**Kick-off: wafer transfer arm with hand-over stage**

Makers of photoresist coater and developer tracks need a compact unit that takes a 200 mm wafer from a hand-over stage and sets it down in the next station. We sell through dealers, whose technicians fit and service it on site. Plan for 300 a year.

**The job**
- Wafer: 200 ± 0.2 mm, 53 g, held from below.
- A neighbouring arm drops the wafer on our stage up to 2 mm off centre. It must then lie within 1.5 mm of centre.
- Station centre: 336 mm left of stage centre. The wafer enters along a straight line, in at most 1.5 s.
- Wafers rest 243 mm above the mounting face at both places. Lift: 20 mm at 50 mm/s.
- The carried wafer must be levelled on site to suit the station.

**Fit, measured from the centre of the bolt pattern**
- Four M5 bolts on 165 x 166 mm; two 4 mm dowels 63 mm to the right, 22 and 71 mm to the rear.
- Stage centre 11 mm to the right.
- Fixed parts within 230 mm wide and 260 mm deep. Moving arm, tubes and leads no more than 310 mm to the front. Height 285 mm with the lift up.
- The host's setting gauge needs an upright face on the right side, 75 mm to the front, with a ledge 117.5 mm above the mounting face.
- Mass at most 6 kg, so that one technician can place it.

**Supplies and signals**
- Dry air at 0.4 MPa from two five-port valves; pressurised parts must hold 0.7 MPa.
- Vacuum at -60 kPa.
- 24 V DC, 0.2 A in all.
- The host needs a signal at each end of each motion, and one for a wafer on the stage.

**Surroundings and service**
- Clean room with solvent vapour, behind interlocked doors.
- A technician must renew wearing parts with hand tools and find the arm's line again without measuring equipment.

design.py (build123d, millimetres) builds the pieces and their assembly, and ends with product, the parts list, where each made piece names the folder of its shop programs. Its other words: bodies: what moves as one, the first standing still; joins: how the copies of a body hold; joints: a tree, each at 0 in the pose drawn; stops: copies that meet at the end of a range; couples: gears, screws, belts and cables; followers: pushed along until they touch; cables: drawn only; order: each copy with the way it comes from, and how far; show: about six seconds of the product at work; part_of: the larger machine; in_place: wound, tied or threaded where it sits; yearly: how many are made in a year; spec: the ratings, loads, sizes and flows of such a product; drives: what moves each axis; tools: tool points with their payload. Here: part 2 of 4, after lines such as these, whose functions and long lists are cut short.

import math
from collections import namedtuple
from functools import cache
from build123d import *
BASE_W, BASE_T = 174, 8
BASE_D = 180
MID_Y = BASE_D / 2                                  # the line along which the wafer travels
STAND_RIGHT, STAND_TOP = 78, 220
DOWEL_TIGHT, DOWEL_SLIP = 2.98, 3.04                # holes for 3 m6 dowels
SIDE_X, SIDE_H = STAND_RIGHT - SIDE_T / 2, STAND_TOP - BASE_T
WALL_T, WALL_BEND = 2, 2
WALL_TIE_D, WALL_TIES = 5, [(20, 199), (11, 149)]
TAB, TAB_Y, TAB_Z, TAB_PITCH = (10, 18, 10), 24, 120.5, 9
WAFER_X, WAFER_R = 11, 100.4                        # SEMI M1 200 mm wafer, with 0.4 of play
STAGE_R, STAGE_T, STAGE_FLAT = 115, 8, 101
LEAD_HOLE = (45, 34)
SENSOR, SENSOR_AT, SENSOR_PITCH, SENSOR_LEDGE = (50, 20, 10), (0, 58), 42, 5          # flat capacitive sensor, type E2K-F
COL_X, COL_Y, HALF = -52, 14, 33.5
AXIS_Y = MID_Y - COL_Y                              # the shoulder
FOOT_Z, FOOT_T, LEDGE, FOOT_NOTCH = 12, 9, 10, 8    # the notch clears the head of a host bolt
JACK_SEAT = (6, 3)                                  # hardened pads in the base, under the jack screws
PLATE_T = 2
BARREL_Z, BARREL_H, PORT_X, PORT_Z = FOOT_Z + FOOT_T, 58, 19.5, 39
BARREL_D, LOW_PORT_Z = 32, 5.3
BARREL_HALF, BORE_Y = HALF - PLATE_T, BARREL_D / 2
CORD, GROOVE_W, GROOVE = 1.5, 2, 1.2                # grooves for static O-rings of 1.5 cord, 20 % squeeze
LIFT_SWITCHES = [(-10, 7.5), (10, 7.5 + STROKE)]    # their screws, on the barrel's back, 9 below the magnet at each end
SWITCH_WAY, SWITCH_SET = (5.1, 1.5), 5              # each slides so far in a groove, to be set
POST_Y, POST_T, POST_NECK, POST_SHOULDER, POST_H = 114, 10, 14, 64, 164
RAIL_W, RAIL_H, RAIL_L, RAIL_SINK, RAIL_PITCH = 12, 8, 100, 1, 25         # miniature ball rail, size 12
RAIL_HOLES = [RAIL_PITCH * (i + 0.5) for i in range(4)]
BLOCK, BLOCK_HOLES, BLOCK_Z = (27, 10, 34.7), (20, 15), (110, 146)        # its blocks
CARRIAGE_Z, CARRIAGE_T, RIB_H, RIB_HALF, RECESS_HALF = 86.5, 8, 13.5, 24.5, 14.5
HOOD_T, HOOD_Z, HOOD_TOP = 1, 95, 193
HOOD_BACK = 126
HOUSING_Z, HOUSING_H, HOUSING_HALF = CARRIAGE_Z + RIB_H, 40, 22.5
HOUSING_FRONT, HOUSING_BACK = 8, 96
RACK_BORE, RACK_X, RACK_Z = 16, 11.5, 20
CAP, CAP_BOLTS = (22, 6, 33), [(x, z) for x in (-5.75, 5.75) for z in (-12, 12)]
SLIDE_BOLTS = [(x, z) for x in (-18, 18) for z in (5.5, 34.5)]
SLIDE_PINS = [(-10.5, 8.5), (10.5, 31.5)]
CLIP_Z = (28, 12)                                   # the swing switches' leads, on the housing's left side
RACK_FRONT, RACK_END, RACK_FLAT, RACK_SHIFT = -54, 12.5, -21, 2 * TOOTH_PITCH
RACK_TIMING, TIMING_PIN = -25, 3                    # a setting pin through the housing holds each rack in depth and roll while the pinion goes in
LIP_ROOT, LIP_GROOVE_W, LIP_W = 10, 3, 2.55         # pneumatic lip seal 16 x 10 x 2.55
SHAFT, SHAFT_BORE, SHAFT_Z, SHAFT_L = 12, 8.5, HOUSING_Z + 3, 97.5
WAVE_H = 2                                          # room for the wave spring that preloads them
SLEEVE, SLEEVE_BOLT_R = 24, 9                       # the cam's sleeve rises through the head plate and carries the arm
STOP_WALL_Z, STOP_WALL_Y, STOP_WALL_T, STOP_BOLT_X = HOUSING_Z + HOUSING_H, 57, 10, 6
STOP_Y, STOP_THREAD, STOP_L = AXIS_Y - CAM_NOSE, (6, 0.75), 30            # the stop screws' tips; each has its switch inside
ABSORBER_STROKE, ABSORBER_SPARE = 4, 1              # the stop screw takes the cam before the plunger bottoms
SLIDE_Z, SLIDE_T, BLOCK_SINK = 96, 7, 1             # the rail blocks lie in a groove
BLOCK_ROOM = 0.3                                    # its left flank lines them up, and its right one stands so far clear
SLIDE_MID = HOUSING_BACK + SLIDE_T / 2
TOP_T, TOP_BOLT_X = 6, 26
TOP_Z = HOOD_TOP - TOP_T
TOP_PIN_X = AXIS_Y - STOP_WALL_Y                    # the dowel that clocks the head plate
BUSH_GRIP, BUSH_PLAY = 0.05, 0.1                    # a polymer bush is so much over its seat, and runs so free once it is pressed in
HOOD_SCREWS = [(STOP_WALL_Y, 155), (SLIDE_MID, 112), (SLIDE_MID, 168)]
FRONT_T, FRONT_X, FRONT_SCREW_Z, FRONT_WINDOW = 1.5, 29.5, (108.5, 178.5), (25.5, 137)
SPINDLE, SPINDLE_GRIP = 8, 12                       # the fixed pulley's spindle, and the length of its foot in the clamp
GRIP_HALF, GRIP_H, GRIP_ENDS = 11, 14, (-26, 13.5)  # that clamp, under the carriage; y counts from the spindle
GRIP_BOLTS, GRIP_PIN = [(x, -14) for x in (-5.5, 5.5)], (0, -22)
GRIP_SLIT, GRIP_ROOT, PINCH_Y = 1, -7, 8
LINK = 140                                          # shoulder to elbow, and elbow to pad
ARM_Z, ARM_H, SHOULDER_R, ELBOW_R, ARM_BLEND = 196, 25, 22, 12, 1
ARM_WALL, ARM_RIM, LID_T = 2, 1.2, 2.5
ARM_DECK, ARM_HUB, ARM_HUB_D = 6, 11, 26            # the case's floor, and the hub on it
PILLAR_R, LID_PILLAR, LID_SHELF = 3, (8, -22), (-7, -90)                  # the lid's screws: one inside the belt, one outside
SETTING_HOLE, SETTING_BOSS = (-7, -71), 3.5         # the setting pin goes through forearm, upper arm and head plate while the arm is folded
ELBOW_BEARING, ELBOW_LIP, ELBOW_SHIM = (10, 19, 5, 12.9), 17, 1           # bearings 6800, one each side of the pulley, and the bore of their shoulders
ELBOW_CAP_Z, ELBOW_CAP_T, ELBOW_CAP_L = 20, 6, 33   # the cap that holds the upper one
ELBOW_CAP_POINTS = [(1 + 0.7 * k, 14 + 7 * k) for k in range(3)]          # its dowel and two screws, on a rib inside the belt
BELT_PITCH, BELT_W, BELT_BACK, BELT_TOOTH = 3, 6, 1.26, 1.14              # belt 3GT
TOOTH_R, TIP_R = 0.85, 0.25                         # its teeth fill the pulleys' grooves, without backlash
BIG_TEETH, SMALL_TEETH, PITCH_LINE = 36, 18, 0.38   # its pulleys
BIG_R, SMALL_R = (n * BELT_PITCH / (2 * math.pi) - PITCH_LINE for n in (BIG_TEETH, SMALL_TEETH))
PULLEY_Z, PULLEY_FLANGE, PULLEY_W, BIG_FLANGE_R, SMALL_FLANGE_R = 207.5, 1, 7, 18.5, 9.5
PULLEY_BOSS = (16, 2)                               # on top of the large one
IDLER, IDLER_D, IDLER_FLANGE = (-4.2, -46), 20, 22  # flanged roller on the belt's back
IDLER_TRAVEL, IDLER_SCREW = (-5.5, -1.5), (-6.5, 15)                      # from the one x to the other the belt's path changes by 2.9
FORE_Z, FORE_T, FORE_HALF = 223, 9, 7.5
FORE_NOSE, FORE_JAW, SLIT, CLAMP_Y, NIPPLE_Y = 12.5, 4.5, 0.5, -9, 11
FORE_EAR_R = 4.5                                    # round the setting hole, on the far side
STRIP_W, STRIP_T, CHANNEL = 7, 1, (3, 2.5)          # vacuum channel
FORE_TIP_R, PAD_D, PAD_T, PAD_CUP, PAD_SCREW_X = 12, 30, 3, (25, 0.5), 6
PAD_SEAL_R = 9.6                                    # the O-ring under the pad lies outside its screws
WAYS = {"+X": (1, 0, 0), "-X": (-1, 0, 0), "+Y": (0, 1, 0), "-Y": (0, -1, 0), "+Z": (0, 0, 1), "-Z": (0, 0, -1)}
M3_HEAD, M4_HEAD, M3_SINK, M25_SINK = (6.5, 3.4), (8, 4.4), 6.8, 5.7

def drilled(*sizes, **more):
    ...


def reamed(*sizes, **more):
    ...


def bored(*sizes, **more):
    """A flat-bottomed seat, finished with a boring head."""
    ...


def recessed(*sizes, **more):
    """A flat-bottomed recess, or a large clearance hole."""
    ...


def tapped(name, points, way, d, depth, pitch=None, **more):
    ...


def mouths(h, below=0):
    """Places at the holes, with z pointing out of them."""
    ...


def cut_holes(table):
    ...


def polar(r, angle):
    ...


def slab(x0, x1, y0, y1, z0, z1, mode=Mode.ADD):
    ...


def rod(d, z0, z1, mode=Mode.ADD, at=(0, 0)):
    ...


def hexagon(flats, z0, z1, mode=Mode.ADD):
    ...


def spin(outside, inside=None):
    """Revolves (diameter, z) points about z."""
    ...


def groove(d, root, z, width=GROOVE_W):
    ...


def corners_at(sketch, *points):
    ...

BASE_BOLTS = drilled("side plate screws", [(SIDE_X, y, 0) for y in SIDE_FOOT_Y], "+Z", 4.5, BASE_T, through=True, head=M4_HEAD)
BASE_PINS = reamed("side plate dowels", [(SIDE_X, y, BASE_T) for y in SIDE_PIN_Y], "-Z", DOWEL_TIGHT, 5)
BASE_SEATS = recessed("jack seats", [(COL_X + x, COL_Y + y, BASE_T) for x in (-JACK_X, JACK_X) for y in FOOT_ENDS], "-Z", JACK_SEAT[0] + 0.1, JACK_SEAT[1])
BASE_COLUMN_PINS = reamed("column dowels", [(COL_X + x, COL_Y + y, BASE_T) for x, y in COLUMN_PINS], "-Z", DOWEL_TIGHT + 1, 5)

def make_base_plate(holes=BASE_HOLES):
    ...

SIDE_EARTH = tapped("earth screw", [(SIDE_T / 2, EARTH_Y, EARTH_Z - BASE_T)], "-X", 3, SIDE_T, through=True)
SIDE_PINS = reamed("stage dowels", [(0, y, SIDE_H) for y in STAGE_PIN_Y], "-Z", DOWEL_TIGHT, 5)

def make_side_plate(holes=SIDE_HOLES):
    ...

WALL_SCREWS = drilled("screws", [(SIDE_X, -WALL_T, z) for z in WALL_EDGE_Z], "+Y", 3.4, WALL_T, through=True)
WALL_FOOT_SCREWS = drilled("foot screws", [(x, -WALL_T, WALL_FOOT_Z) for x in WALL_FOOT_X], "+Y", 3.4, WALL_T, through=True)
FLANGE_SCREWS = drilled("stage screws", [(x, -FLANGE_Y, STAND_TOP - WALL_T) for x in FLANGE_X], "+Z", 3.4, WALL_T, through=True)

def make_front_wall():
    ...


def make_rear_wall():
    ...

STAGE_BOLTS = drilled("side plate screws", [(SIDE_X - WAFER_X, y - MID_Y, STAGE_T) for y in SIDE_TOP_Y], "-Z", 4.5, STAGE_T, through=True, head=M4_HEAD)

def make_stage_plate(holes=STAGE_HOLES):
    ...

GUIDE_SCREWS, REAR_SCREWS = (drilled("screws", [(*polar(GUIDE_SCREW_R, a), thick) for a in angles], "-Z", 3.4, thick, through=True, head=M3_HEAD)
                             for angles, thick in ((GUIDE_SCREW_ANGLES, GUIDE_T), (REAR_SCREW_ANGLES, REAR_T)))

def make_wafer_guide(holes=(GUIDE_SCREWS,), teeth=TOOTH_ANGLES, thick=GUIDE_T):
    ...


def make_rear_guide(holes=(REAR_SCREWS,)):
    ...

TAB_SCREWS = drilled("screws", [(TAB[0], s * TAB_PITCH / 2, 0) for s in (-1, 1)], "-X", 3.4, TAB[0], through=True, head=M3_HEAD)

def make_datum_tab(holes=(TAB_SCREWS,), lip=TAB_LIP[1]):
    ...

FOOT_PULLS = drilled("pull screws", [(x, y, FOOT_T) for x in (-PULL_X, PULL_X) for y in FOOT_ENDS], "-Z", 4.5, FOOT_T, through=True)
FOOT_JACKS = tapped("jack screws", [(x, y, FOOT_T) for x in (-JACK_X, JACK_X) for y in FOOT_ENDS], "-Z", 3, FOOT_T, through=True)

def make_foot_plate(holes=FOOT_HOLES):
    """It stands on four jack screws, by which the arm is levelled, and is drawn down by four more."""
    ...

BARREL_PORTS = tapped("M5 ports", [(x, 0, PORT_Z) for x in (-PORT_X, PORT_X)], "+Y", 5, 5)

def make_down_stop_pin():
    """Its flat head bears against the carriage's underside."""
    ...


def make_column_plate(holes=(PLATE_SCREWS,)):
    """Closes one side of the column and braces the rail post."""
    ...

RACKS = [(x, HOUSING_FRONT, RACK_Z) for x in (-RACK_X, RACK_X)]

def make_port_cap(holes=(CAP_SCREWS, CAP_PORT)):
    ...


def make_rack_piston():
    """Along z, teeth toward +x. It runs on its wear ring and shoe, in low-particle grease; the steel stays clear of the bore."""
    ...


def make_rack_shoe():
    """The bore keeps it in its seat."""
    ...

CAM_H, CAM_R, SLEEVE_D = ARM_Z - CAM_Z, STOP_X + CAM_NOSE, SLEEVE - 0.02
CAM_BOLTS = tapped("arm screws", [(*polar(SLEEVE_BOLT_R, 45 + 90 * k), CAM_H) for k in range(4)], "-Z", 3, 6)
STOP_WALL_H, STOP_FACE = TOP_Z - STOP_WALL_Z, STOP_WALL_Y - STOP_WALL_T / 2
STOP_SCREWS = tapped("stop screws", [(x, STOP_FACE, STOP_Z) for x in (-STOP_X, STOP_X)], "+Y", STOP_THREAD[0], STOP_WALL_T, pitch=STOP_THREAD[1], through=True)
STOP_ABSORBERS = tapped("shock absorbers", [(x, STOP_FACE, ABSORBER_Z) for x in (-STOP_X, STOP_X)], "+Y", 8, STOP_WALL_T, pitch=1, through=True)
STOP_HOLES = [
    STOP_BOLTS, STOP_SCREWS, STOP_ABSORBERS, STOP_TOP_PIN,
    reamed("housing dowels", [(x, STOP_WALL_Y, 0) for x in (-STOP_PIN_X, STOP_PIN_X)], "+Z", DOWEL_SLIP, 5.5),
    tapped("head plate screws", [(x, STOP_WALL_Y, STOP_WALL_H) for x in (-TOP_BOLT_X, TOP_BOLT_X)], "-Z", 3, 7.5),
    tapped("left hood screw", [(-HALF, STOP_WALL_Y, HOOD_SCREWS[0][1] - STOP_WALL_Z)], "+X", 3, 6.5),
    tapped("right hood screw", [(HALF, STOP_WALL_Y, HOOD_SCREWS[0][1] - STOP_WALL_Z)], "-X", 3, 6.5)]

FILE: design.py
def make_stop_wall(holes=STOP_HOLES):
    with BuildPart() as p:
        slab(-HALF, HALF, STOP_FACE, STOP_FACE + STOP_WALL_T, 0, STOP_WALL_H)
        cut_holes(holes)
    return p.part


SLIDE_H, BLOCK_FLANKS = TOP_Z - SLIDE_Z, (-BLOCK[0] / 2, BLOCK[0] / 2 + BLOCK_ROOM)
BLOCK_POINTS = [(s * BLOCK_HOLES[0] / 2, t * BLOCK_HOLES[1] / 2) for s in (-1, 1) for t in (-1, 1)]
SLIDE_BLOCKS = drilled("block screws", [(x, HOUSING_BACK, b + z - SLIDE_Z) for b in BLOCK_Z for x, z in BLOCK_POINTS], "+Y", 3.4, SLIDE_T, through=True, head=(6.5, 3.2))
SLIDE_SCREWS = drilled("housing screws", [(x, HOUSING_BACK, z + HOUSING_Z - SLIDE_Z) for x, z in SLIDE_BOLTS], "+Y", 4.5, SLIDE_T, through=True)
SLIDE_HOLES = [
    SLIDE_BLOCKS, SLIDE_SCREWS,
    reamed("housing dowels", [(x, HOUSING_BACK, z + HOUSING_Z - SLIDE_Z) for x, z in SLIDE_PINS], "+Y", DOWEL_SLIP, SLIDE_T, through=True),
    tapped("head plate screws", [(x, SLIDE_MID, SLIDE_H) for x in (-TOP_BOLT_X, TOP_BOLT_X)], "-Z", 3, 7.5),
    tapped("left hood screws", [(-HALF, y, z - SLIDE_Z) for y, z in HOOD_SCREWS[1:]], "+X", 3, 6.5),
    tapped("right hood screws", [(HALF, y, z - SLIDE_Z) for y, z in HOOD_SCREWS[1:]], "-X", 3, 6.5)]


def make_slide_plate(holes=SLIDE_HOLES):
    with BuildPart() as p:
        slab(-HALF, HALF, HOUSING_BACK, HOUSING_BACK + SLIDE_T, 0, SLIDE_H)
        slab(*BLOCK_FLANKS, HOUSING_BACK + SLIDE_T - BLOCK_SINK, HOUSING_BACK + SLIDE_T, 0, SLIDE_H, Mode.SUBTRACT)
        cut_holes(holes)
    return p.part


TOP_BUSH = (SLEEVE_D + BUSH_PLAY + BUSH_GRIP, 27, 32, 1.5)                # bore before pressing, which closes it by the whole grip; seat, flange, its thickness
TOP_SCREWS = drilled("screws", [(x, y, TOP_T) for x in (-TOP_BOLT_X, TOP_BOLT_X) for y in (STOP_WALL_Y, SLIDE_MID)], "-Z", 3.6, TOP_T, through=True, head=M3_HEAD)
TOP_HOLES = [TOP_SCREWS, bored("shaft bush", [(0, AXIS_Y, TOP_T)], "-Z", TOP_BUSH[1], TOP_T, through=True),
             reamed("setting pin", [(SETTING_HOLE[0], AXIS_Y + SETTING_HOLE[1], TOP_T)], "-Z", TIMING_PIN, TOP_T, through=True)]


def make_head_plate(holes=TOP_HOLES):
    """Its screws have play, so that its bush centres it on the cam's sleeve before they are tightened; a dowel in a radial slot clocks its setting hole."""
    with BuildPart() as p:
        with BuildSketch():
            with Locations((0, (HOOD_BACK + HOOD_T) / 2)):
                RectangleRounded(2 * HALF - 0.8, HOOD_BACK - HOOD_T - 1, 1.5)
            with Locations((TOP_PIN_X, STOP_WALL_Y)):
                SlotCenterToCenter(1, DOWEL_SLIP, rotation=-45, mode=Mode.SUBTRACT)
        extrude(amount=TOP_T)
        cut_holes(holes)
    return p.part


HOOD_H, HOOD_OUT, HOOD_SEAM = HOOD_TOP - HOOD_Z, HALF + HOOD_T, 0.3
HOOD_HOLES = drilled("screws", [(HOOD_OUT, y, z - HOOD_Z) for y, z in HOOD_SCREWS], "-X", 3.4, HOOD_T, through=True)
HOOD_NUTS = drilled("clinch nuts", [(FRONT_X, 0, z - HOOD_Z) for z in FRONT_SCREW_Z], "+Y", 4.2, HOOD_T, through=True)
HOOD_WINDOW = ((42, 121 - HOOD_Z), 36, 36, 3)         # on the left, to reach the lead clips


def make_right_hood():
    back = HOOD_BACK + HOOD_T
    inner, outer = [(HALF, HOOD_BACK), (HALF, HOOD_T)], [(HOOD_OUT, 0), (HOOD_OUT, back)]
    with BuildPart() as p:
        with BuildSketch() as s:
            Polygon((FRONT_WINDOW[0], 0), *outer, (HOOD_SEAM, back), (HOOD_SEAM, HOOD_BACK), *inner, (FRONT_WINDOW[0], HOOD_T), align=None)
            fillet(corners_at(s, *inner), HOOD_T)
            fillet(corners_at(s, *outer), 2 * HOOD_T)
        extrude(amount=HOOD_H)
        cut_holes([HOOD_HOLES, HOOD_NUTS])
    return p.part


def make_left_hood():
    with BuildPart() as p:
        add(make_right_hood())
        with BuildSketch(Plane.YZ.offset(HALF)):
            with Locations(HOOD_WINDOW[0]):
                RectangleRounded(*HOOD_WINDOW[1:])
        extrude(amount=HOOD_T, mode=Mode.SUBTRACT)
        mirror(about=Plane.YZ, mode=Mode.REPLACE)
    return p.part


FRONT_SCREWS = drilled("screws", [(FRONT_X, -FRONT_T, z - HOOD_Z) for z in FRONT_SCREW_Z], "+Y", 3.4, FRONT_T, through=True)


def make_front_cover():
    with BuildPart() as p:
        with BuildSketch(Plane.XZ) as s:
            Rectangle(2 * HOOD_OUT, HOOD_H, align=(Align.CENTER, Align.MIN))
            fillet(s.vertices(), 1.5)
            RectangleRounded(2 * FRONT_WINDOW[0], 2 * (FRONT_WINDOW[1] - HOOD_Z), 1.5, mode=Mode.SUBTRACT)
            with Locations(*[(-HOOD_OUT, z - HOOD_Z) for z in FRONT_SCREW_Z]):
                SlotCenterToCenter(2 * (HOOD_OUT - FRONT_X) - 2, 4, mode=Mode.SUBTRACT)
        extrude(amount=FRONT_T)
        cut_holes([FRONT_SCREWS])
    return p.part


PULLEY_H = PULLEY_FLANGE + PULLEY_W
SPINDLE_Z, PULLEY_TOP = CARRIAGE_Z - SPINDLE_GRIP, PULLEY_H + PULLEY_BOSS[1]
SPINDLE_HIGH, SPINDLE_D, SPINDLE_PRESS = PULLEY_Z - SPINDLE_Z, SPINDLE - 0.02, SPINDLE + 0.035
SPINDLE_L = SPINDLE_HIGH + PULLEY_TOP
SPINDLE_SHAPE = [(SPINDLE_D - 0.8, 0), (SPINDLE_D, 0.4), (SPINDLE_D, SPINDLE_HIGH), (SPINDLE_PRESS, SPINDLE_HIGH), (SPINDLE_PRESS, SPINDLE_L - 0.8), (SPINDLE_PRESS - 0.5, SPINDLE_L)]


def make_spindle():
    """The large pulley is pressed on flush with its top. Its foot is clamped at full size, so that belt or forearm clamp slips long before it yields."""
    with BuildPart() as p:
        spin(SPINDLE_SHAPE)
    return p.part


GRIP_SCREWS = drilled("carriage screws", [(*b, -GRIP_H) for b in GRIP_BOLTS], "+Z", 4.5, GRIP_H, through=True, head=M4_HEAD)
GRIP_PINCH = drilled("pinch screw", [(-GRIP_HALF, PINCH_Y, -GRIP_H / 2)], "+X", 5.5, GRIP_HALF)
GRIP_THREAD = tapped("pinch thread", [(GRIP_HALF, PINCH_Y, -GRIP_H / 2)], "-X", 5, GRIP_HALF, through=True)
GRIP_HOLES = [GRIP_SCREWS, GRIP_PINCH, GRIP_THREAD, bored("spindle", [(0, 0, 0)], "-Z", SPINDLE, SPINDLE_GRIP),
              reamed("carriage dowel", [(*GRIP_PIN, 0)], "-Z", DOWEL_SLIP, 6)]


def make_spindle_clamp(holes=GRIP_HOLES, slit=True):
    """The spindle stands on the floor of its bore. With the head raised, a key reaches the pinch screw over the left column plate."""
    with BuildPart() as p:
        with BuildSketch():
            with Locations((0, sum(GRIP_ENDS) / 2)):
                RectangleRounded(2 * GRIP_HALF, GRIP_ENDS[1] - GRIP_ENDS[0], 1)
        extrude(amount=-GRIP_H)
        if slit:
            slab(-GRIP_SLIT / 2, GRIP_SLIT / 2, GRIP_ROOT, GRIP_ENDS[1], -GRIP_H, 0, Mode.SUBTRACT)
        cut_holes(holes)
    return p.part


def pulley_groove(radius):
    """For the groove on the x axis: the centres of its root and of one tooth tip's rounding, and where this rounding meets root and rim."""
    root, far, near = Vector(radius - BELT_TOOTH + TOOTH_R, 0), radius - TIP_R, TOOTH_R + TIP_R
    x = (far ** 2 - near ** 2 + root.X ** 2) / (2 * root.X)
    tip = Vector(x, math.sqrt(far ** 2 - x ** 2))
    return root, tip, root + (tip - root) * (TOOTH_R / near), tip * (radius / far)


def cut_pulley_grooves(radius, count, z):
    *_, flank, rim = pulley_groove(radius)
    pitch, half = 360 / count, math.degrees(math.atan2(rim.Y, rim.X))
    with BuildSketch(Plane.XY.offset(z)) as s:
        with BuildLine():
            for a in (pitch * k for k in range(count)):
                flanks = [Vector(flank.X, side * flank.Y).rotate(Axis.Z, a) for side in (-1, 1)]
                ThreePointArc(flanks[0], polar(radius - BELT_TOOTH, a), flanks[1])
                for side, end in zip((-1, 1), flanks):
                    TangentArc(polar(radius, a + side * half), end, tangent=polar(1, a + side * (half - 90)))
                CenterArc((0, 0), radius, a + half, pitch - 2 * half)
        make_face()
    rod(2 * radius + 1, z, z + PULLEY_W, Mode.SUBTRACT)
    extrude(s.sketch, PULLEY_W, dir=(0, 0, 1))


PULLEY_SHAPE = [(2 * BIG_FLANGE_R, 0), (2 * BIG_FLANGE_R, PULLEY_FLANGE), (2 * BIG_R, PULLEY_FLANGE), (2 * BIG_R, PULLEY_H), (PULLEY_BOSS[0], PULLEY_H), (PULLEY_BOSS[0], PULLEY_TOP)]
PULLEY_BORE = reamed("spindle", [(0, 0, 0)], "+Z", SPINDLE, PULLEY_TOP, through=True)


def make_fixed_pulley():
    """Its flange is below, so that the belt lifts off it; the idler's two flanges guide the belt."""
    with BuildPart() as p:
        spin(PULLEY_SHAPE)
        cut_pulley_grooves(BIG_R, BIG_TEETH, PULLEY_FLANGE)
        cut_holes([PULLEY_BORE])
    return p.part


# ================================================================ arm
def tangent(a, ra, b, rb):
    """Where a band, running anticlockwise, leaves wheel a and meets wheel b; a wheel outside the band has a negative radius."""
    normal = math.degrees(math.atan2(b[1] - a[1], b[0] - a[0]) - math.acos((ra - rb) / math.dist(a, b)))
    return Vector(a) + Vector(polar(ra, normal)), Vector(b) + Vector(polar(rb, normal))


def band(wheels, grow=0):
    """The area inside a band round (centre, radius) wheels."""
    wheels = [(centre, r + grow) for centre, r in wheels]
    runs = [tangent(*a, *b) for a, b in zip(wheels, wheels[1:] + wheels[:1])]
    with BuildSketch() as s:
        with BuildLine():
            for (start, end), (onward, _) in zip(runs, runs[1:] + runs[:1]):
                Line(start, end)
                TangentArc(end, onward, tangent=end - start)
        make_face()
    return s.sketch


ARM_ENDS = [((0, 0), SHOULDER_R), ((0, -LINK), ELBOW_R)]
ARM_FRONT, ARM_SEAM = -LINK - ELBOW_R, ELBOW_CAP_L - LINK                 # the elbow cap closes the case up to the seam, the lid from there on
LID_Z, SHAFT_SOCKET, SPINDLE_BUSH = ARM_H - LID_T, SHAFT_Z + SHAFT_L - ARM_Z + 0.5, (SPINDLE_D + BUSH_PLAY + BUSH_GRIP, 10, 5)
ELBOW_SEAT_D = ELBOW_BEARING[1] - 0.01              # M7
ELBOW_CAP_PIN, *ELBOW_CAP_BOLTS = RIB_POINTS = [(x, y - LINK) for x, y in ELBOW_CAP_POINTS]
ARM_SLIDE_SCREWS = tapped("idler slide screws", [(IDLER_SCREW[0], IDLER[1] + s * IDLER_SCREW[1], ARM_DECK) for s in (-1, 1)], "-Z", 3, ARM_DECK, through=True)
ARM_BOLTS = drilled("cam screws", [(x, y, ARM_HUB) for x, y, _ in CAM_BOLTS.points], "-Z", 3.4, ARM_HUB, through=True, head=(6, 4))
ARM_CAP_PIN = reamed("elbow cap dowel", [(*ELBOW_CAP_PIN, ELBOW_CAP_Z)], "-Z", DOWEL_TIGHT, 5)
ARM_HOLES = [
    ARM_SLIDE_SCREWS, ARM_BOLTS, ARM_CAP_PIN,
    bored("elbow shaft", [(0, -LINK, ARM_DECK)], "-Z", ELBOW_LIP, ARM_DECK, through=True, sink=ELBOW_LIP + 0.3),
    bored("elbow bearing", [(0, -LINK, 0)], "+Z", ELBOW_SEAT_D, ELBOW_BEARING[2]),
    tapped("elbow cap screws", [(*b, ELBOW_CAP_Z) for b in ELBOW_CAP_BOLTS], "-Z", 3, 8.5),
    tapped("lid screws", [(*b, LID_Z) for b in (LID_PILLAR, LID_SHELF)], "-Z", 2.5, 7),
    reamed("setting pin", [(*SETTING_HOLE, LID_Z)], "-Z", TIMING_PIN, LID_Z, through=True),
    bored("shaft", [(0, 0, 0)], "+Z", SHAFT, SHAFT_SOCKET),
    reamed("spindle bush", [(0, 0, 0)], "+Z", SPINDLE_BUSH[1], ARM_HUB, through=True),
    reamed("cam dowel", [(0, -SLEEVE_BOLT_R, 0)], "+Z", DOWEL_SLIP, ARM_HUB, through=True)]


def arm_stretch(inset, front, back, corner):
    """The arm's outline, drawn in by inset, between two values of y; the corners at the cuts are rounded."""
    with BuildSketch() as s:
        add(band(ARM_ENDS, -inset))
        with Locations((0, front)):
            Rectangle(2 * SHOULDER_R, back - front, align=(Align.CENTER, Align.MIN), mode=Mode.INTERSECT)
        fillet([v for v in s.vertices() if min(abs(v.Y - y) for y in (front, back)) < 0.01], corner)
    return s.sketch


def make_upper_arm(holes=ARM_HOLES):
    shelf = (LID_SHELF[1] - SETTING_BOSS, SETTING_HOLE[1] + SETTING_BOSS)
    with BuildPart() as p:
        extrude(band(ARM_ENDS), ARM_H, dir=(0, 0, 1))
        fillet(p.edges().group_by(Axis.Z)[-1], ARM_BLEND)
        extrude(Pos(0, 0, LID_Z) * band(ARM_ENDS, -ARM_RIM), LID_T, dir=(0, 0, 1), mode=Mode.SUBTRACT)
        with BuildSketch(Plane.XY.offset(ARM_DECK)) as room:
            add(band(ARM_ENDS, -ARM_WALL))
            with Locations((SETTING_HOLE[0] + SETTING_BOSS, shelf[0])):
                Rectangle(SHOULDER_R, shelf[1] - shelf[0], align=(Align.MAX, Align.MIN), mode=Mode.SUBTRACT)
            fillet([v for v in room.vertices() if min(abs(v.Y - y) for y in shelf) < 0.01], SETTING_BOSS)
            with Locations(LID_PILLAR):
                Circle(PILLAR_R, mode=Mode.SUBTRACT)
            add(band([(ELBOW_CAP_PIN, PILLAR_R), (RIB_POINTS[-1], PILLAR_R)]), mode=Mode.SUBTRACT)
        extrude(amount=LID_Z - ARM_DECK, mode=Mode.SUBTRACT)
        extrude(Pos(0, 0, ELBOW_CAP_Z) * arm_stretch(ARM_RIM, ARM_FRONT, ARM_SEAM + 4, 3.5), ELBOW_CAP_T, dir=(0, 0, 1), mode=Mode.SUBTRACT)
        rod(ARM_HUB_D, ARM_DECK, ARM_HUB)
        cut_holes(holes)
    return p.part


LID_SCREWS = drilled("screws", [(*b, LID_T) for b in (LID_PILLAR, LID_SHELF)], "-Z", 2.9, LID_T, through=True, sink=M25_SINK)
LID_HOLES = [LID_SCREWS, drilled("setting pin", [(*SETTING_HOLE, LID_T)], "-Z", TIMING_PIN + 1, LID_T, through=True)]


def make_arm_lid(holes=LID_HOLES):
    """With the arm swung out it lifts off over the idler and the large pulley; the forearm stays on."""
    with BuildPart() as p:
        extrude(arm_stretch(ARM_RIM + 0.15, ARM_SEAM + 0.3, SHOULDER_R, 1), LID_T, dir=(0, 0, 1))
        cut_holes(holes)
    return p.part


ELBOW_CAP_SCREWS = drilled("screws", [(*b, ELBOW_CAP_T) for b in ELBOW_CAP_BOLTS], "-Z", 3.4, ELBOW_CAP_T, through=True, head=(6, 3.2))
ELBOW_CAP_HOLES = [
    ELBOW_CAP_SCREWS, reamed("dowel", [(*ELBOW_CAP_PIN, ELBOW_CAP_T)], "-Z", DOWEL_SLIP, ELBOW_CAP_T, through=True),
    recessed("elbow shaft", [(0, -LINK, ELBOW_CAP_T)], "-Z", ELBOW_LIP, ELBOW_CAP_T, through=True),
    bored("elbow bearing", [(0, -LINK, ELBOW_CAP_T)], "-Z", ELBOW_SEAT_D, ELBOW_BEARING[2], sink=ELBOW_BEARING[1] + 0.6)]


def make_elbow_cap(holes=ELBOW_CAP_HOLES):
    """The case's rebate is its pilot. For a new belt it lifts out with shaft and forearm, once its screws and the elbow's end screw are out."""
    with BuildPart() as p:
        extrude(arm_stretch(ARM_RIM + 0.02, ARM_FRONT, ARM_SEAM, 1), ELBOW_CAP_T, dir=(0, 0, 1))
        cut_holes(holes)
    return p.part


ELBOW_SLIP, ELBOW_PRESS, ELBOW_BORE = ELBOW_BEARING[0] - 0.005, ELBOW_BEARING[0] + 0.005, 8       # journals h5 below and k5 above; the forearm's bore
ELBOW_SPAN = ELBOW_CAP_Z + ELBOW_CAP_T - ELBOW_BEARING[2]
ELBOW_SEAT, ELBOW_PULLEY, ELBOW_STEP, ELBOW_L = ELBOW_BEARING[2] + ELBOW_SHIM, PULLEY_Z - ARM_Z, FORE_Z - ARM_Z - 0.3, FORE_Z + FORE_T - ARM_Z - 0.5
ELBOW_SHOULDER, ELBOW_COLLAR, ELBOW_SPIGOT = 12.5, 11.5, ELBOW_BORE - 0.02
ELBOW_END, ELBOW_WASHER = 0.4, (4.3, 12, 1)         # the shaft ends inside the lower bearing, so that the washer clamps its inner ring
ELBOW_SHAPE = [(ELBOW_SLIP - 0.8, ELBOW_END), (ELBOW_SLIP, ELBOW_END + 0.4), (ELBOW_SLIP, ELBOW_SEAT), (ELBOW_SHOULDER, ELBOW_SEAT), (ELBOW_SHOULDER, ELBOW_PULLEY),
               (2 * SMALL_FLANGE_R, ELBOW_PULLEY), (2 * SMALL_FLANGE_R, ELBOW_PULLEY + PULLEY_FLANGE), (2 * SMALL_R, ELBOW_PULLEY + PULLEY_FLANGE), (2 * SMALL_R, ELBOW_PULLEY + PULLEY_H),
               (ELBOW_COLLAR, ELBOW_PULLEY + PULLEY_H), (ELBOW_COLLAR, ELBOW_SPAN), (ELBOW_PRESS, ELBOW_SPAN), (ELBOW_PRESS, ELBOW_STEP - 0.3), (ELBOW_PRESS - 0.6, ELBOW_STEP),
               (ELBOW_SPIGOT, ELBOW_STEP), (ELBOW_SPIGOT, ELBOW_L - 0.5), (ELBOW_SPIGOT - 1, ELBOW_L)]
ELBOW_TAP = tapped("end screw", [(0, 0, ELBOW_END)], "+Z", 4, 8.2)


def make_elbow_shaft():
    """The small pulley is cut on it, between two bearings that stand back to back; the end screw preloads them through the lower shim."""
    with BuildPart() as p:
        spin(ELBOW_SHAPE)
        cut_pulley_grooves(SMALL_R, SMALL_TEETH, ELBOW_PULLEY + PULLEY_FLANGE)
        cut_holes([ELBOW_TAP])
    return p.part


IDLER_SLIDE_T, IDLER_POST, IDLER_RACE = 4, PULLEY_Z - ARM_Z - ARM_DECK, (4, 7, 7)
IDLER_AXLE = tapped("axle screw", [(0, 0, IDLER_POST)], "-Z", IDLER_RACE[0], IDLER_POST, through=True)


def make_idler_slide(holes=(IDLER_AXLE,)):
    """Pushed across the belt to tension it, then screwed tight; the forearm is then reset on the setting pin."""
    with BuildPart() as p:
        with BuildSketch():
            with Locations((-2, 0)):
                RectangleRounded(14, 2 * IDLER_SCREW[1] + 8, 3)
            with Locations(*[(IDLER_SCREW[0] - sum(IDLER_TRAVEL) / 2, s * IDLER_SCREW[1]) for s in (-1, 1)]):
                SlotCenterToCenter(IDLER_TRAVEL[1] - IDLER_TRAVEL[0], 3.4, mode=Mode.SUBTRACT)
        extrude(amount=IDLER_SLIDE_T)
        rod(IDLER_RACE[1], IDLER_SLIDE_T, IDLER_POST)
        cut_holes(holes)
    return p.part


FORE_MID, FORE_EAR = FORE_T / 2, (SETTING_HOLE[0], LINK + SETTING_HOLE[1])
FORE_CLAMP = drilled("clamp screw", [(-FORE_JAW, CLAMP_Y, FORE_MID)], "+X", 2.9, FORE_JAW, through=True)
FORE_NIPPLE = tapped("vacuum nipple", [(-FORE_HALF, NIPPLE_Y, FORE_MID)], "+X", 3, 4.5)
FORE_PLUG = tapped("vacuum plug", [(FORE_HALF, NIPPLE_Y, FORE_MID)], "-X", 3, 4.5)
FORE_HOLES = [
    FORE_CLAMP, FORE_NIPPLE, FORE_PLUG,
    tapped("clamp thread", [(FORE_HALF, CLAMP_Y, FORE_MID)], "-X", 2.5, FORE_HALF, through=True),
    drilled("cross passage", FORE_NIPPLE.points, "+X", 2.5, 2 * FORE_HALF, through=True),
    drilled("down passage", [(0, NIPPLE_Y, CHANNEL[1])], "+Z", 2, FORE_MID - CHANNEL[1]),
    drilled("pad passage", [(0, LINK, FORE_T)], "-Z", 2.5, FORE_T, through=True),
    reamed("elbow shaft", [(0, 0, FORE_T)], "-Z", ELBOW_BORE, FORE_T, through=True),
    reamed("setting pin", [(*FORE_EAR, FORE_T)], "-Z", TIMING_PIN, FORE_T, through=True),
    tapped("pad screws", [(x, LINK, FORE_T) for x in (-PAD_SCREW_X, PAD_SCREW_X)], "-Z", 2.5, 4.5)]


def channel(width):
    with BuildSketch() as s:
        with Locations((0, (NIPPLE_Y + LINK) / 2)):
            SlotCenterToCenter(LINK - NIPPLE_Y, width, rotation=90)
    return s.sketch


def make_forearm(holes=FORE_HOLES, slit=True):
    neck = LINK - math.sqrt(FORE_TIP_R ** 2 - FORE_HALF ** 2)
    with BuildPart() as p:
        with BuildSketch() as s:
            Polygon((-FORE_JAW, -FORE_NOSE), (FORE_HALF, -FORE_NOSE), (FORE_HALF, LINK), (-FORE_HALF, LINK), (-FORE_HALF, -1.5), (-FORE_JAW, -5.5), align=None)
            with Locations((0, LINK)):
                Circle(FORE_TIP_R)
            fillet(corners_at(s, (-FORE_HALF, neck), (FORE_HALF, neck)), 10)
            with Locations(FORE_EAR):
                Circle(FORE_EAR_R)
            fillet([v for v in s.vertices() if abs(v.X + FORE_HALF) < 0.01 and abs(v.Y - FORE_EAR[1]) < FORE_EAR_R], 4)
            fillet(corners_at(s, (-FORE_JAW, -5.5), (-FORE_HALF, -1.5)), 3.5)
            fillet(corners_at(s, (FORE_HALF, -FORE_NOSE)), 1.5)
        extrude(amount=FORE_T)
        extrude(channel(STRIP_W + 0.3), STRIP_T, mode=Mode.SUBTRACT)
        extrude(channel(CHANNEL[0]), CHANNEL[1], mode=Mode.SUBTRACT)
        with BuildSketch(Plane.XY.offset(FORE_T)):
            with Locations((0, LINK)):
                Circle(PAD_SEAL_R + GROOVE_W / 2)
                Circle(PAD_SEAL_R - GROOVE_W / 2, mode=Mode.SUBTRACT)
        extrude(amount=-GROOVE, mode=Mode.SUBTRACT)
        if slit:
            slab(-SLIT / 2, SLIT / 2, -FORE_NOSE, 0, 0, FORE_T, Mode.SUBTRACT)
        cut_holes(holes)
    return p.part


def make_channel_strip():
    with BuildPart() as p:
        extrude(channel(STRIP_W), STRIP_T)
    return p.part


PAD_SCREWS = drilled("screws", [(x, 0, PAD_T - PAD_CUP[1]) for x in (-PAD_SCREW_X, PAD_SCREW_X)], "-Z", 2.9, PAD_T - PAD_CUP[1], through=True, sink=M25_SINK)
PAD_HOLES = [recessed("vacuum cup", [(0, 0, PAD_T)], "-Z", *PAD_CUP), PAD_SCREWS, drilled("vacuum", [(0, 0, PAD_T - PAD_CUP[1])], "-Z", 2.5, PAD_T - PAD_CUP[1], through=True)]


def make_vacuum_pad(holes=PAD_HOLES):
    """Its rim seals against the back of the wafer."""
    with BuildPart() as p:
        rod(PAD_D, 0, PAD_T)
        cut_holes(holes)
    return p.part


# ================================================================ bought parts
KEYS = {2: 1.5, 2.5: 2, 3: 2.5, 4: 3, 5: 4}


@cache
def make_cap_screw(d, length):
    head = {2: 3.8, 2.5: 4.5, 3: 5.5, 4: 7, 5: 8.5}[d]
    with BuildPart() as p:
        spin([(0.77 * d, -length), (d, 0.12 * d - length), (d, 0), (head, 0), (head, 0.9 * d), (head - 0.18 * d, d)])
        hexagon(KEYS[d], 0.45 * d, d, Mode.SUBTRACT)
    return p.part


@cache
def make_button_screw(d, length):
    head, high = 1.9 * d, 0.55 * d
    with BuildPart() as p:
        spin([(0.77 * d, -length), (d, 0.12 * d - length), (d, 0), (head, 0), (head, 0.15 * high), (0.8 * head, 0.65 * high), (0.45 * head, high)])
        hexagon(KEYS[d] - 0.5, 0.3 * high, high, Mode.SUBTRACT)
    return p.part


@cache
def make_pan_screw(length):
    """M3, with a cross recess."""
    with BuildPart() as p:
        spin([(2.3, -length), (3, 0.36 - length), (3, 0), (5.6, 0), (5.6, 1.1), (4.8, 1.9), (3.2, 2.4)])
        slab(-1.5, 1.5, -0.35, 0.35, 0.8, 2.4, Mode.SUBTRACT)
        slab(-0.35, 0.35, -1.5, 1.5, 0.8, 2.4, Mode.SUBTRACT)
    return p.part


@cache
def make_sunk_screw(d, length):
    with BuildPart() as p:
        spin([(0.8 * d, -length), (d, 0.1 * d - length), (d, -0.62 * d), (2.24 * d, 0)])
        hexagon(KEYS[d] - 0.5, -0.44 * d, 0, Mode.SUBTRACT)
    return p.part


@cache
def make_set_screw(d, length):
    with BuildPart() as p:
        spin([(0.77 * d, -length), (d, 0.12 * d - length), (d, 0)])
        hexagon(d / 2, -0.5 * d, 0, Mode.SUBTRACT)
    return p.part


@cache
def make_nut(d, flats, high):
    with BuildPart() as p:
        hexagon(flats, 0, high)
        rod(d, 0, high, Mode.SUBTRACT)
    return p.part


@cache
def make_ring(bore, outside, high):
    with BuildPart() as p:
        rod(outside, 0, high)
        rod(bore, 0, high, Mode.SUBTRACT)
    return p.part


@cache
def make_pin(d, length):
    with BuildPart() as p:
        spin([(0.8 * d, 0), (d, 0.1 * d), (d, length - 0.1 * d), (0.8 * d, length)])
    return p.part


@cache
def make_disc(d, low, high):
    with BuildPart() as p:
        rod(d, low, high)
    return p.part


@cache
def make_o_ring(bore):
    with BuildPart() as p:
        Torus((bore + CORD) / 2, CORD / 2)
    return p.part


def ball_track(bearing, play, mode):
    with Locations((0, 0, bearing[2] / 2)):
        Torus((bearing[0] + bearing[1]) / 4, (bearing[1] - bearing[0]) / 8 + play, mode=mode)


def make_inner_ring(bearing):
    with BuildPart() as p:
        add(make_ring(bearing[0], bearing[3], bearing[2]))
        ball_track(bearing, 0.01, Mode.SUBTRACT)
    return p.part


def make_outer_ring(bearing):
    """With its shields, and its balls drawn as one ring."""
    with BuildPart() as p:
        add(make_ring(bearing[3] + 0.6, bearing[1], bearing[2]))
        ball_track(bearing, 0, Mode.ADD)
    return p.part


@cache
def make_flanged_bush(bore, outside, flange, thick, length):
    with BuildPart() as p:
        spin([(outside, -length), (outside, 0), (flange, 0), (flange, thick)], [(bore, -length), (bore, thick)])
    return p.part

def make_snap_bush():
    """For a 10 mm hole; its four fingers catch over the stage plate."""
    barb, top = STAGE_T + 0.15, STAGE_T + 1.6
    with BuildPart() as p:
        spin([(13, -1), (13, 0), (9.9, 0), (9.9, barb), (10.8, barb), (9.4, top)], [(7.9, -1), (7.9, top)])
        slab(-6, 6, -0.6, 0.6, 1, top, Mode.SUBTRACT)
        slab(-0.6, 0.6, -6, 6, 1, top, Mode.SUBTRACT)
    return p.part


def make_grommet():
    with BuildPart() as p:
        spin([(7, -1.2), *groove(7, WALL_TIE_D, 0, WALL_T), (7, WALL_T + 1.2)], [(2.9, -1.2), (2.9, WALL_T + 1.2)])
    return p.part


def make_lead_clip():
    """It lies on z = 0 and grips a lead along x."""
    with BuildPart() as p:
        slab(-3, 3, -4, 4, 0, SWITCH_T)
        with Locations((0, 0, SWITCH_T / 2)):
            Cylinder(1.2, 6, rotation=(0, 90, 0), mode=Mode.SUBTRACT)
        slab(-3, 3, -0.8, 0.8, SWITCH_T / 2, SWITCH_T, Mode.SUBTRACT)
    return p.part


def make_wear_ring(bore, root, _, width):
    with BuildPart() as p:
        add(make_ring(root, bore - 0.06, width - 0.1))
        slab(0, bore, -0.5, 0.5, 0, width, Mode.SUBTRACT)
    return p.part


def make_lip_seal():
    """Its lips, at z = 0, face the air; they are drawn free, 0.3 into the bore and 0.2 into the groove."""
    with BuildPart() as p:
        spin([(RACK_BORE - 0.6, 0), (RACK_BORE + 0.6, 0.2), (RACK_BORE - 0.4, LIP_W)],
             [(RACK_BORE - 2.2, 1.4), (LIP_ROOT + 2.2, 1.4), (LIP_ROOT + 0.8, 0), (LIP_ROOT - 0.4, 0.2), (LIP_ROOT + 0.2, LIP_W)])
    return p.part


def make_wave_spring():
    """It is drawn 0.2 into the retainer that it presses on."""
    bore, outside, strip = 20.4, 23.6, 0.3
    crest = WAVE_H + 0.2 - strip
    with BuildPart() as p:
        with BuildSketch(Plane.XZ):
            with BuildLine():
                for up in (0, strip):
                    Spline([(x, up + z) for x, z in ((-12, 0), (0, crest), (12, 0))], tangents=((1, 0), (1, 0)))
                for x in (-12, 12):
                    Line((x, 0), (x, strip))
            make_face()
        extrude(amount=outside, both=True)
        rod(outside, -1, 2 * WAVE_H, Mode.INTERSECT)
        rod(bore, -1, 2 * WAVE_H, Mode.SUBTRACT)
    return p.part


def make_idler_roller():
    """It runs on two ball rows of its own; the axle's head lies in its top."""
    top, bore = PULLEY_H + PULLEY_FLANGE, IDLER_RACE[1] + 0.6
    with BuildPart() as p:
        spin([(IDLER_FLANGE, 0), *groove(IDLER_FLANGE, IDLER_D, PULLEY_FLANGE, PULLEY_W), (IDLER_FLANGE, top)],
             [(bore, 0), (bore, IDLER_RACE[2] - 0.5), (10, IDLER_RACE[2] - 0.5), (10, top)])
    return p.part


def make_clinch_nut():
    with BuildPart() as p:
        spin([(4.2, -0.9), (4.2, 0), (6.3, 0), (6.3, 1.5)], [(3, -0.9), (3, 1.5)])
    return p.part


RAIL_TAPS = tapped("screws", [(0, 0, z) for z in RAIL_HOLES], "-Y", 4, 6.5, through=True)
BLOCK_TAPS = tapped("screws", [(x, -13, z) for x, z in BLOCK_POINTS], "+Y", 3, 4, through=True)


def make_rail():
    with BuildPart() as p:
        slab(-RAIL_W / 2, RAIL_W / 2, -RAIL_H, 0, 0, RAIL_L)
        for x in (-RAIL_W / 2, RAIL_W / 2):
            slab(x - 1, x + 1, -6.5, -4.5, 0, RAIL_L, Mode.SUBTRACT)
        cut_holes([RAIL_TAPS])
    return p.part


def make_rail_block():
    w, h, long = BLOCK
    with BuildPart() as p:
        slab(-w / 2, w / 2, -3 - h, -3, -long / 2, long / 2)
        slab(-RAIL_W / 2 - 0.04, RAIL_W / 2 + 0.04, -RAIL_H - 0.04, 0, -long, long, Mode.SUBTRACT)
        for x in (-RAIL_W / 2, RAIL_W / 2):
            slab(x - 0.96, x + 0.96, -6.46, -4.54, -long / 2, long / 2)
        cut_holes([BLOCK_TAPS])
    return p.part


ABSORBER_L, PLUNGER_CAP = 30, (5, 2)
ABSORBER_GAP = PLUNGER_CAP[1] + ABSORBER_SPARE


def make_absorber():
    """M8 x 1; its front face is z = 0."""
    with BuildPart() as p:
        spin([(7, -ABSORBER_L), (8, 0.5 - ABSORBER_L), (8, -0.5), (7, 0)])
        rod(2.56, -ABSORBER_STROKE - 6, 0, Mode.SUBTRACT)
        slab(-0.6, 0.6, -4, 4, -ABSORBER_L, 1.5 - ABSORBER_L, Mode.SUBTRACT)
    return p.part


def make_plunger():
    tip = ABSORBER_STROKE + PLUNGER_CAP[1]
    with BuildPart() as p:
        spin([(2.5, -6), (2.5, ABSORBER_STROKE), (PLUNGER_CAP[0], ABSORBER_STROKE), (PLUNGER_CAP[0], tip - 0.2), (PLUNGER_CAP[0] - 0.4, tip)])
    return p.part


def make_stop_screw():
    """Its hardened tip is z = 0. The switch inside closes in the cam's last 0.1, wherever the screw is set; the lead leaves between the flats."""
    d = STOP_THREAD[0]
    with BuildPart() as p:
        spin([(d - 0.8, -STOP_L), (d, 0.4 - STOP_L), (d, -0.4), (d - 0.8, 0)])
        for x in (-d - 2.5, 2.5):
            slab(x, x + d, -d, d, -STOP_L, 4 - STOP_L, Mode.SUBTRACT)
    return p.part


SWITCH_L, SWITCH_T, SWITCH_TAIL = 15, 4, 2.5


def make_switch():
    """It lies on z = 0; the middle of its screw slot is at the origin and its lead leaves toward +x."""
    tail = SWITCH_SET / 2 + 2
    with BuildPart() as p:
        slab(-tail, tail, -2.5, 2.5, 0, SWITCH_TAIL)
        slab(tail, SWITCH_L, -2.5, 2.5, 0, SWITCH_T)
        with BuildSketch():
            SlotCenterToCenter(SWITCH_SET, 2.2)
        extrude(amount=SWITCH_TAIL, mode=Mode.SUBTRACT)
    return p.part


def make_wafer_sensor():
    w, d, h = SENSOR
    with BuildPart() as p:
        slab(-w / 2, w / 2, -d / 2, d / 2, 0, SENSOR_LEDGE)
        slab(8 - w / 2, w / 2 - 8, -d / 2, d / 2, SENSOR_LEDGE, h)
        for x in (-SENSOR_PITCH / 2, SENSOR_PITCH / 2):
            rod(3, 0, h, Mode.SUBTRACT, (x, 0))
    return p.part


THROTTLE_STUD, THROTTLE_Z, ELBOW_REACH, SOCKET_DROP, SOCKET_END = 3.5, 10, 20, 13.5, 17
GASKET, GASKET_SQUEEZE = 0.5, 0.1
RIM_AT, RIM = 15.5, (6, 9.6, 1.5)                   # the metal collar behind an elbow's release button


def make_throttle_needle(knob, top):
    """The M5 stud of a speed controller, with its lock nut and knurled knob."""
    with BuildPart() as p:
        rod(5, -THROTTLE_STUD, 0)
        rod(5, 0, GASKET)
        hexagon(8, GASKET, 3)
        rod(6, 3, 17)
        hexagon(knob + 3, 17, 20)
        spin([(knob - 1.5, 20), (knob - 1.5, 21), (knob, 21), (knob, top - 0.5), (knob - 1, top)])
        with BuildSketch(Plane.XY.offset(21)):
            with PolarLocations(knob / 2, 3 * knob):
                RegularPolygon(0.3, 4)
        extrude(amount=top, mode=Mode.SUBTRACT)
        rod(2, -THROTTLE_STUD, THROTTLE_Z + 1, Mode.SUBTRACT)
        with Locations((0, 0, THROTTLE_Z)):
            Cylinder(1, 8, rotation=(0, 90, 0), mode=Mode.SUBTRACT)
    return p.part


def make_throttle_elbow():
    """Its swivel, with a push-in socket for 4 mm tube toward +x."""
    with BuildPart() as p:
        rod(10, 3, 17)
        with Locations(Plane.YZ.shift_origin((0, 0, THROTTLE_Z))):
            for d, low, high in ((9, 0, RIM_AT), (RIM[0], RIM_AT, ELBOW_REACH), (7, RIM_AT + RIM[2], ELBOW_REACH), (8, ELBOW_REACH - 1, ELBOW_REACH)):
                rod(d, low, high)
            rod(2, 0, ELBOW_REACH, Mode.SUBTRACT)
            rod(4.1, 8, ELBOW_REACH, Mode.SUBTRACT)
        rod(6, 3, 17, Mode.SUBTRACT)
    return p.part


def make_throttle_socket():
    """A swivel whose socket lies beside the needle, and points the same way."""
    beside = (SOCKET_DROP, 0)
    with BuildPart() as p:
        rod(10.5, 3, 17)
        slab(0, SOCKET_DROP, -3, 3, 6, 13)
        for d, low, high in ((9, 5, SOCKET_END - 2), (6, SOCKET_END - 2, SOCKET_END - 1), (8, SOCKET_END - 1, SOCKET_END)):
            rod(d, low, high, at=beside)
        rod(4.1, 8, SOCKET_END, Mode.SUBTRACT, beside)
        with Locations((SOCKET_DROP / 2, 0, THROTTLE_Z)):
            Cylinder(1, SOCKET_DROP, rotation=(0, 90, 0), mode=Mode.SUBTRACT)
        rod(6, 3, 17, Mode.SUBTRACT)
    return p.part


INLINE_HALF, INLINE_BOSS = 18, 10


def make_inline_body():
    """In-line speed controller in the UP line: tube along x, needle along z."""
    with BuildPart() as p:
        rod(9, -4.5, INLINE_BOSS)
        with Locations(Plane.YZ):
            rod(8, -INLINE_HALF, INLINE_HALF)
            for low, high in ((-INLINE_HALF, -14.5), (-14, -7), (7, 14), (14.5, INLINE_HALF)):
                rod(8.5, low, high)
            rod(4.1, -INLINE_HALF, INLINE_HALF, Mode.SUBTRACT)
            for end in (-INLINE_HALF, INLINE_HALF):
                rod(6, end - 3, end + 3, Mode.SUBTRACT)
        rod(5, INLINE_BOSS - 6, INLINE_BOSS, Mode.SUBTRACT)
    return p.part


def make_inline_needle():
    with BuildPart() as p:
        spin([(5, -6), (5, 0), (9, 0), (9, 2), (3, 2), (3, 8)])
    return p.part


def make_inline_knob():
    with BuildPart() as p:
        spin([(5, 4), (5, 9.5), (4, 10)])
        rod(3, 4, 8, Mode.SUBTRACT)
    return p.part


def make_release_ring():
    with BuildPart() as p:
        spin([(6, -3), (6, 1), (7.5, 1), (7.5, 3.5), (6.5, 4)], [(4.1, -3), (4.1, 4)])
    return p.part


NIPPLE_Z, NIPPLE_REACH = 4, 9


def make_vacuum_nipple():
    """M3 elbow with a barb for 4 x 2.5 tube toward +x."""
    with BuildPart() as p:
        rod(3, -3, 0)
        rod(5, 0, 1)
        slab(-2.75, 2.75, -2.75, 2.75, 1, 7)
        with Locations(Plane.YZ.shift_origin((0, 0, NIPPLE_Z))):
            rod(3, 0, NIPPLE_REACH)
            rod(1.5, 0, NIPPLE_REACH, Mode.SUBTRACT)
        rod(1.6, -3, NIPPLE_Z + 1, Mode.SUBTRACT)
    return p.part


def make_vacuum_plug():
    with BuildPart() as p:
        spin([(3, -3), (3, 0), (5.5, 0), (5.5, 2.5), (4, 2.5), (4, 3)])
        hexagon(5.5, 3, 6.5)
    return p.part


BELT_WHEELS = [((0, 0), BIG_R), (IDLER, -IDLER_D / 2 - BELT_BACK), ((0, -LINK), SMALL_R)]


def make_belt():
    """The teeth that lie in the pulleys' grooves are left out"""
    with BuildPart() as p:
        with BuildSketch():
            add(band(BELT_WHEELS, BELT_BACK))
            add(band(BELT_WHEELS), mode=Mode.SUBTRACT)
            for a, b in zip(BELT_WHEELS, BELT_WHEELS[1:] + BELT_WHEELS[:1]):
                start, end = tangent(*a, *b)
                way, run = (end - start).normalized(), (end - start).length
                inward = Vector(-way.Y, way.X) * (BELT_TOOTH - TOOTH_R)
                with Locations(*[start + way * s + inward for s in range(9, int(run) - 6, BELT_PITCH)]):
                    Circle(TOOTH_R)
        extrude(amount=BELT_W)
    return p.part


@cache
def make_cable_tie(r):
    """Round a bundle along z; its head is toward +x."""
    with BuildPart() as p:
        spin([(2 * r + 2, -1.25), (2 * r + 2, 1.25)], [(2 * r, -1.25), (2 * r, 1.25)])
        slab(r + 0.3, r + 4.5, -2.3, 2.3, -2.3, 2.3)
    return p.part


@cache
def make_plug(ways):
    """Keyed housing, 2.5 mm pitch; the leads come in at y = 0."""
    half = 1.25 * ways + 1
    with BuildPart() as p:
        slab(-half, half, -10, 0, 0, 4.5)
        slab(-half - 0.6, half + 0.6, -1.5, 0, 0, 5)
        slab(-2, 2, -8.5, -1.5, 4.5, 6.5)
        for x in (2.5 * (i - (ways - 1) / 2) for i in range(ways)):
            slab(x - 0.6, x + 0.6, -10, -5, 1.6, 2.8, Mode.SUBTRACT)
    return p.part


# ================================================================ where things stand
def col(z=0, x=0, y=0):
    return Pos(COL_X + x, COL_Y + y, z)


def facing(point, way, x=None):
    """A place whose z points the given way."""
    return Plane(point, x_dir=x, z_dir=WAYS.get(way, way)).location


def seats(place, h, below=0):
    """Where the heads of screws bear in these holes."""
    return [place * m for m in mouths(h, (h.head[1] if h.head else 0) + below)]


def shoulder(z):
    return col(z, y=AXIS_Y)


def elbow(z):
    return col(z, y=AXIS_Y - LINK)


def bore_axis(z):
    return col(z, y=BORE_Y)


def at(place, *point):
    return [round(v, 2) for v in (place * Pos(*point)).position]


SIDE_AT, STAGE_AT, TAB_AT = Pos(SIDE_X, 0, BASE_T), Pos(WAFER_X, MID_Y, STAND_TOP), Pos(STAND_RIGHT, TAB_Y, TAB_Z)
GUIDES_AT = STAGE_AT * Pos(0, 0, STAGE_T)
SENSOR_PLACE = STAGE_AT * Pos(*SENSOR_AT, STAGE_T)
SENSOR_SEATS = [SENSOR_PLACE * Pos(s * SENSOR_PITCH / 2, 0, SENSOR_LEDGE) for s in (-1, 1)]
RAIL_AT = col(BARREL_Z + POST_SHOULDER, y=POST_Y + RAIL_SINK)
PLATES_AT = [col(BARREL_Z, s * (HALF - PLATE_T / 2)) for s in (-1, 1)]
CAPS_AT = [col(HOUSING_Z) * Pos(r) for r in RACKS]
RACKS_AT = [col(HOUSING_Z) * facing((s * RACK_X, AXIS_Y + s * RACK_SHIFT, RACK_Z), "+Y", (-s, 0, 0)) for s in (-1, 1)]
ABSORBERS_AT = [col(STOP_WALL_Z) * facing((x, STOP_Y - ABSORBER_GAP, z), "+Y") for x, _, z in STOP_ABSORBERS.points]
STOPS_AT = [col(STOP_WALL_Z) * facing((x, STOP_Y, z), "+Y") for x, _, z in STOP_SCREWS.points]
LIFT_SWITCHES_AT = [col(BARREL_Z) * facing((x, BARREL_D - SWITCH_WAY[1], z), "+Y", (0, 0, 1)) for x, z in LIFT_SWITCHES]
CLIPS_AT = [col(HOUSING_Z) * facing((-HOUSING_HALF, HOUSING_FRONT + 6, z), "-X", (0, -1, 0)) for z in CLIP_Z]
GROMMET_AT = facing((WALL_TIES[0][0], BASE_D, WALL_TIES[0][1]), "+Y")
LIFT_THROTTLES_AT = [col(BARREL_Z) * facing(p, "-Y", (polar(1, a)[0], 0, polar(1, a)[1])) for p, a in zip(BARREL_PORTS.points, (240, 208))]
SWING_THROTTLES_AT = [c * facing((0, -CAP[1], 0), "-Y", (0, 0, -1)) for c in CAPS_AT]
INLINE_AT = facing((40, -10, 8), (0, -1, 0.55), (1, 0, 0))
NIPPLE_AT = elbow(FORE_Z) * facing(FORE_NIPPLE.points[0], "-X", (0, -1, 0))
IDLER_AT = shoulder(ARM_Z + ARM_DECK) * Pos(*IDLER)
PAD_AT = shoulder(FORE_Z + FORE_T)
PLUGS_AT = [Pos(9, -138, 0) * Rot(Z=-58), Pos(-28, -90, 0) * Rot(Z=-95)]
SENSOR_PLUG_AT = facing((1, 184, 160), "+Y", (1, 0, 0)) * Rot(Z=25)
TIES = [((-2, -13, 116), (0.7, 0.1, -0.7), (0.5, -0.55, 0.42)), ((2, -11, 86), (0, 0, -1), (-0.9, -0.45, 0)), ((3, -23, 11), (0.9, -0.2, -0.4), (-0.22, -0.98, 0))]
BASE_TIES = [((-49, -13.5, 7.5), (1, 0, 0), (0, -0.6, 0.8)), ((-62, -11, 9), (1, -0.3, -0.3), (0.3, 0.2, 0.8))]
COIL_TIE, SENSOR_TIE = ((-67, -78.5, 17), (0.5, 1, -0.25), (-0.8, 0.2, 0.6)), ((-3, 187, 149), (0, 0, 1), (-1, 0, 0))


def tie_at(point, along, head):
    along = Vector(along).normalized()
    return facing(point, tuple(along), Vector(head) - along * along.dot(Vector(head)))


def both_walls(h):
    rear = h._replace(points=[(x, BASE_D - y, z) for x, y, z in h.points], way=h.way.replace("+Y", "-Y"))
    return mouths(h) + mouths(rear)


def both_sides(h):
    return mouths(h._replace(points=[(-x, y, z) for x, y, z in h.points], way=h.way.replace("-X", "+X"))) + mouths(h)


if __name__ == "__main__":
    m3x6, m3x8, m3x10, m4x12 = make_button_screw(3, 6), make_cap_screw(3, 8), make_cap_screw(3, 10), make_cap_screw(4, 12)
    dowel, stop_pin, plate, shoe, lip_seal = make_pin(3, 10), make_down_stop_pin(), make_column_plate(), make_rack_shoe(), make_lip_seal()
    cap, rack, block, switch, clinch = make_port_cap(), make_rack_piston(), make_rail_block(), make_switch(), make_clinch_nut()
    absorber, plunger, elbow_swivel, socket_swivel = make_absorber(), make_plunger(), make_throttle_elbow(), make_throttle_socket()
    lift_needle, swing_needle, release = make_throttle_needle(5, 27), make_throttle_needle(7, 25), make_release_ring()
    assembly = Compound(children=[
        Pos() * make_base_plate(),  # Base plate-1
        SIDE_AT * make_side_plate(),  # Side plate-1
        Pos() * make_front_wall(),  # Front wall-1
        Pos(0, BASE_D, 0) * make_rear_wall(),  # Rear wall-1
        STAGE_AT * make_stage_plate(),  # Stage plate-1
        GUIDES_AT * make_wafer_guide(),  # Wafer guide-1
        GUIDES_AT * make_rear_guide(),  # Rear guide-1
        TAB_AT * make_datum_tab(),  # Datum tab-1
        SENSOR_PLACE * make_wafer_sensor(),  # Wafer sensor-1
        STAGE_AT * Pos(*LEAD_HOLE) * make_snap_bush(),  # Stage lead bush-1
        GROMMET_AT * make_grommet(),  # Grommet-1
        *[s * m4x12 for s in seats(Pos(), BASE_BOLTS) + seats(STAGE_AT, STAGE_BOLTS)],  # Side plate screw
        *[s * dowel for s in seats(Pos(), BASE_PINS, 5) + seats(SIDE_AT, SIDE_PINS, 5)],  # Side plate dowel
        *[s * m3x8 for s in both_walls(WALL_SCREWS)],  # Wall screw
        *[s * make_button_screw(3, 8) for s in both_walls(WALL_FOOT_SCREWS)],  # Wall foot screw
        *[s * m3x8 for s in both_walls(FLANGE_SCREWS)],  # Flange screw
        *[s * make_cap_screw(3, 12) for s in seats(GUIDES_AT, GUIDE_SCREWS)],  # Guide screw
        *[s * m3x10 for s in seats(GUIDES_AT, REAR_SCREWS)],  # Rear guide screw
        *[s * make_cap_screw(3, 12) for s in seats(TAB_AT, TAB_SCREWS)],  # Tab screw
        *[s * make_ring(2.7, 6, 0.5) for s in SENSOR_SEATS],  # Sensor washer
        *[s * Pos(0, 0, 0.5) * make_cap_screw(2.5, 12) for s in SENSOR_SEATS],  # Sensor screw
        seats(SIDE_AT, SIDE_EARTH)[0] * make_ring(3.2, 7, 0.5),  # Earth washer-1
        seats(SIDE_AT, SIDE_EARTH, -0.5)[0] * m3x8,  # Earth screw-1

        *[s * make_pin(*JACK_SEAT) for s in seats(Pos(), BASE_SEATS, BASE_SEATS.depth)],  # Jack seat
        *[s * make_pin(4, 16) for s in seats(Pos(), BASE_COLUMN_PINS, 5)],  # Column dowel
        col(FOOT_Z) * make_foot_plate(),  # Foot plate-1
        *[s * make_ring(4.1, 7, 1.2) for s in seats(col(FOOT_Z), FOOT_PULLS)],  # Pull washer
        *[s * make_cap_screw(4, 20) for s in seats(col(FOOT_Z), FOOT_PULLS, -1.2)],  # Pull screw
        *[s * make_set_screw(3, 25) for s in seats(col(FOOT_Z), FOOT_JACKS, BARREL_Z - BASE_T - 25)],  # Jack screw
        *[s * make_nut(3, 5.5, 2.4) for s in seats(col(FOOT_Z), FOOT_JACKS)],  # Jack nut
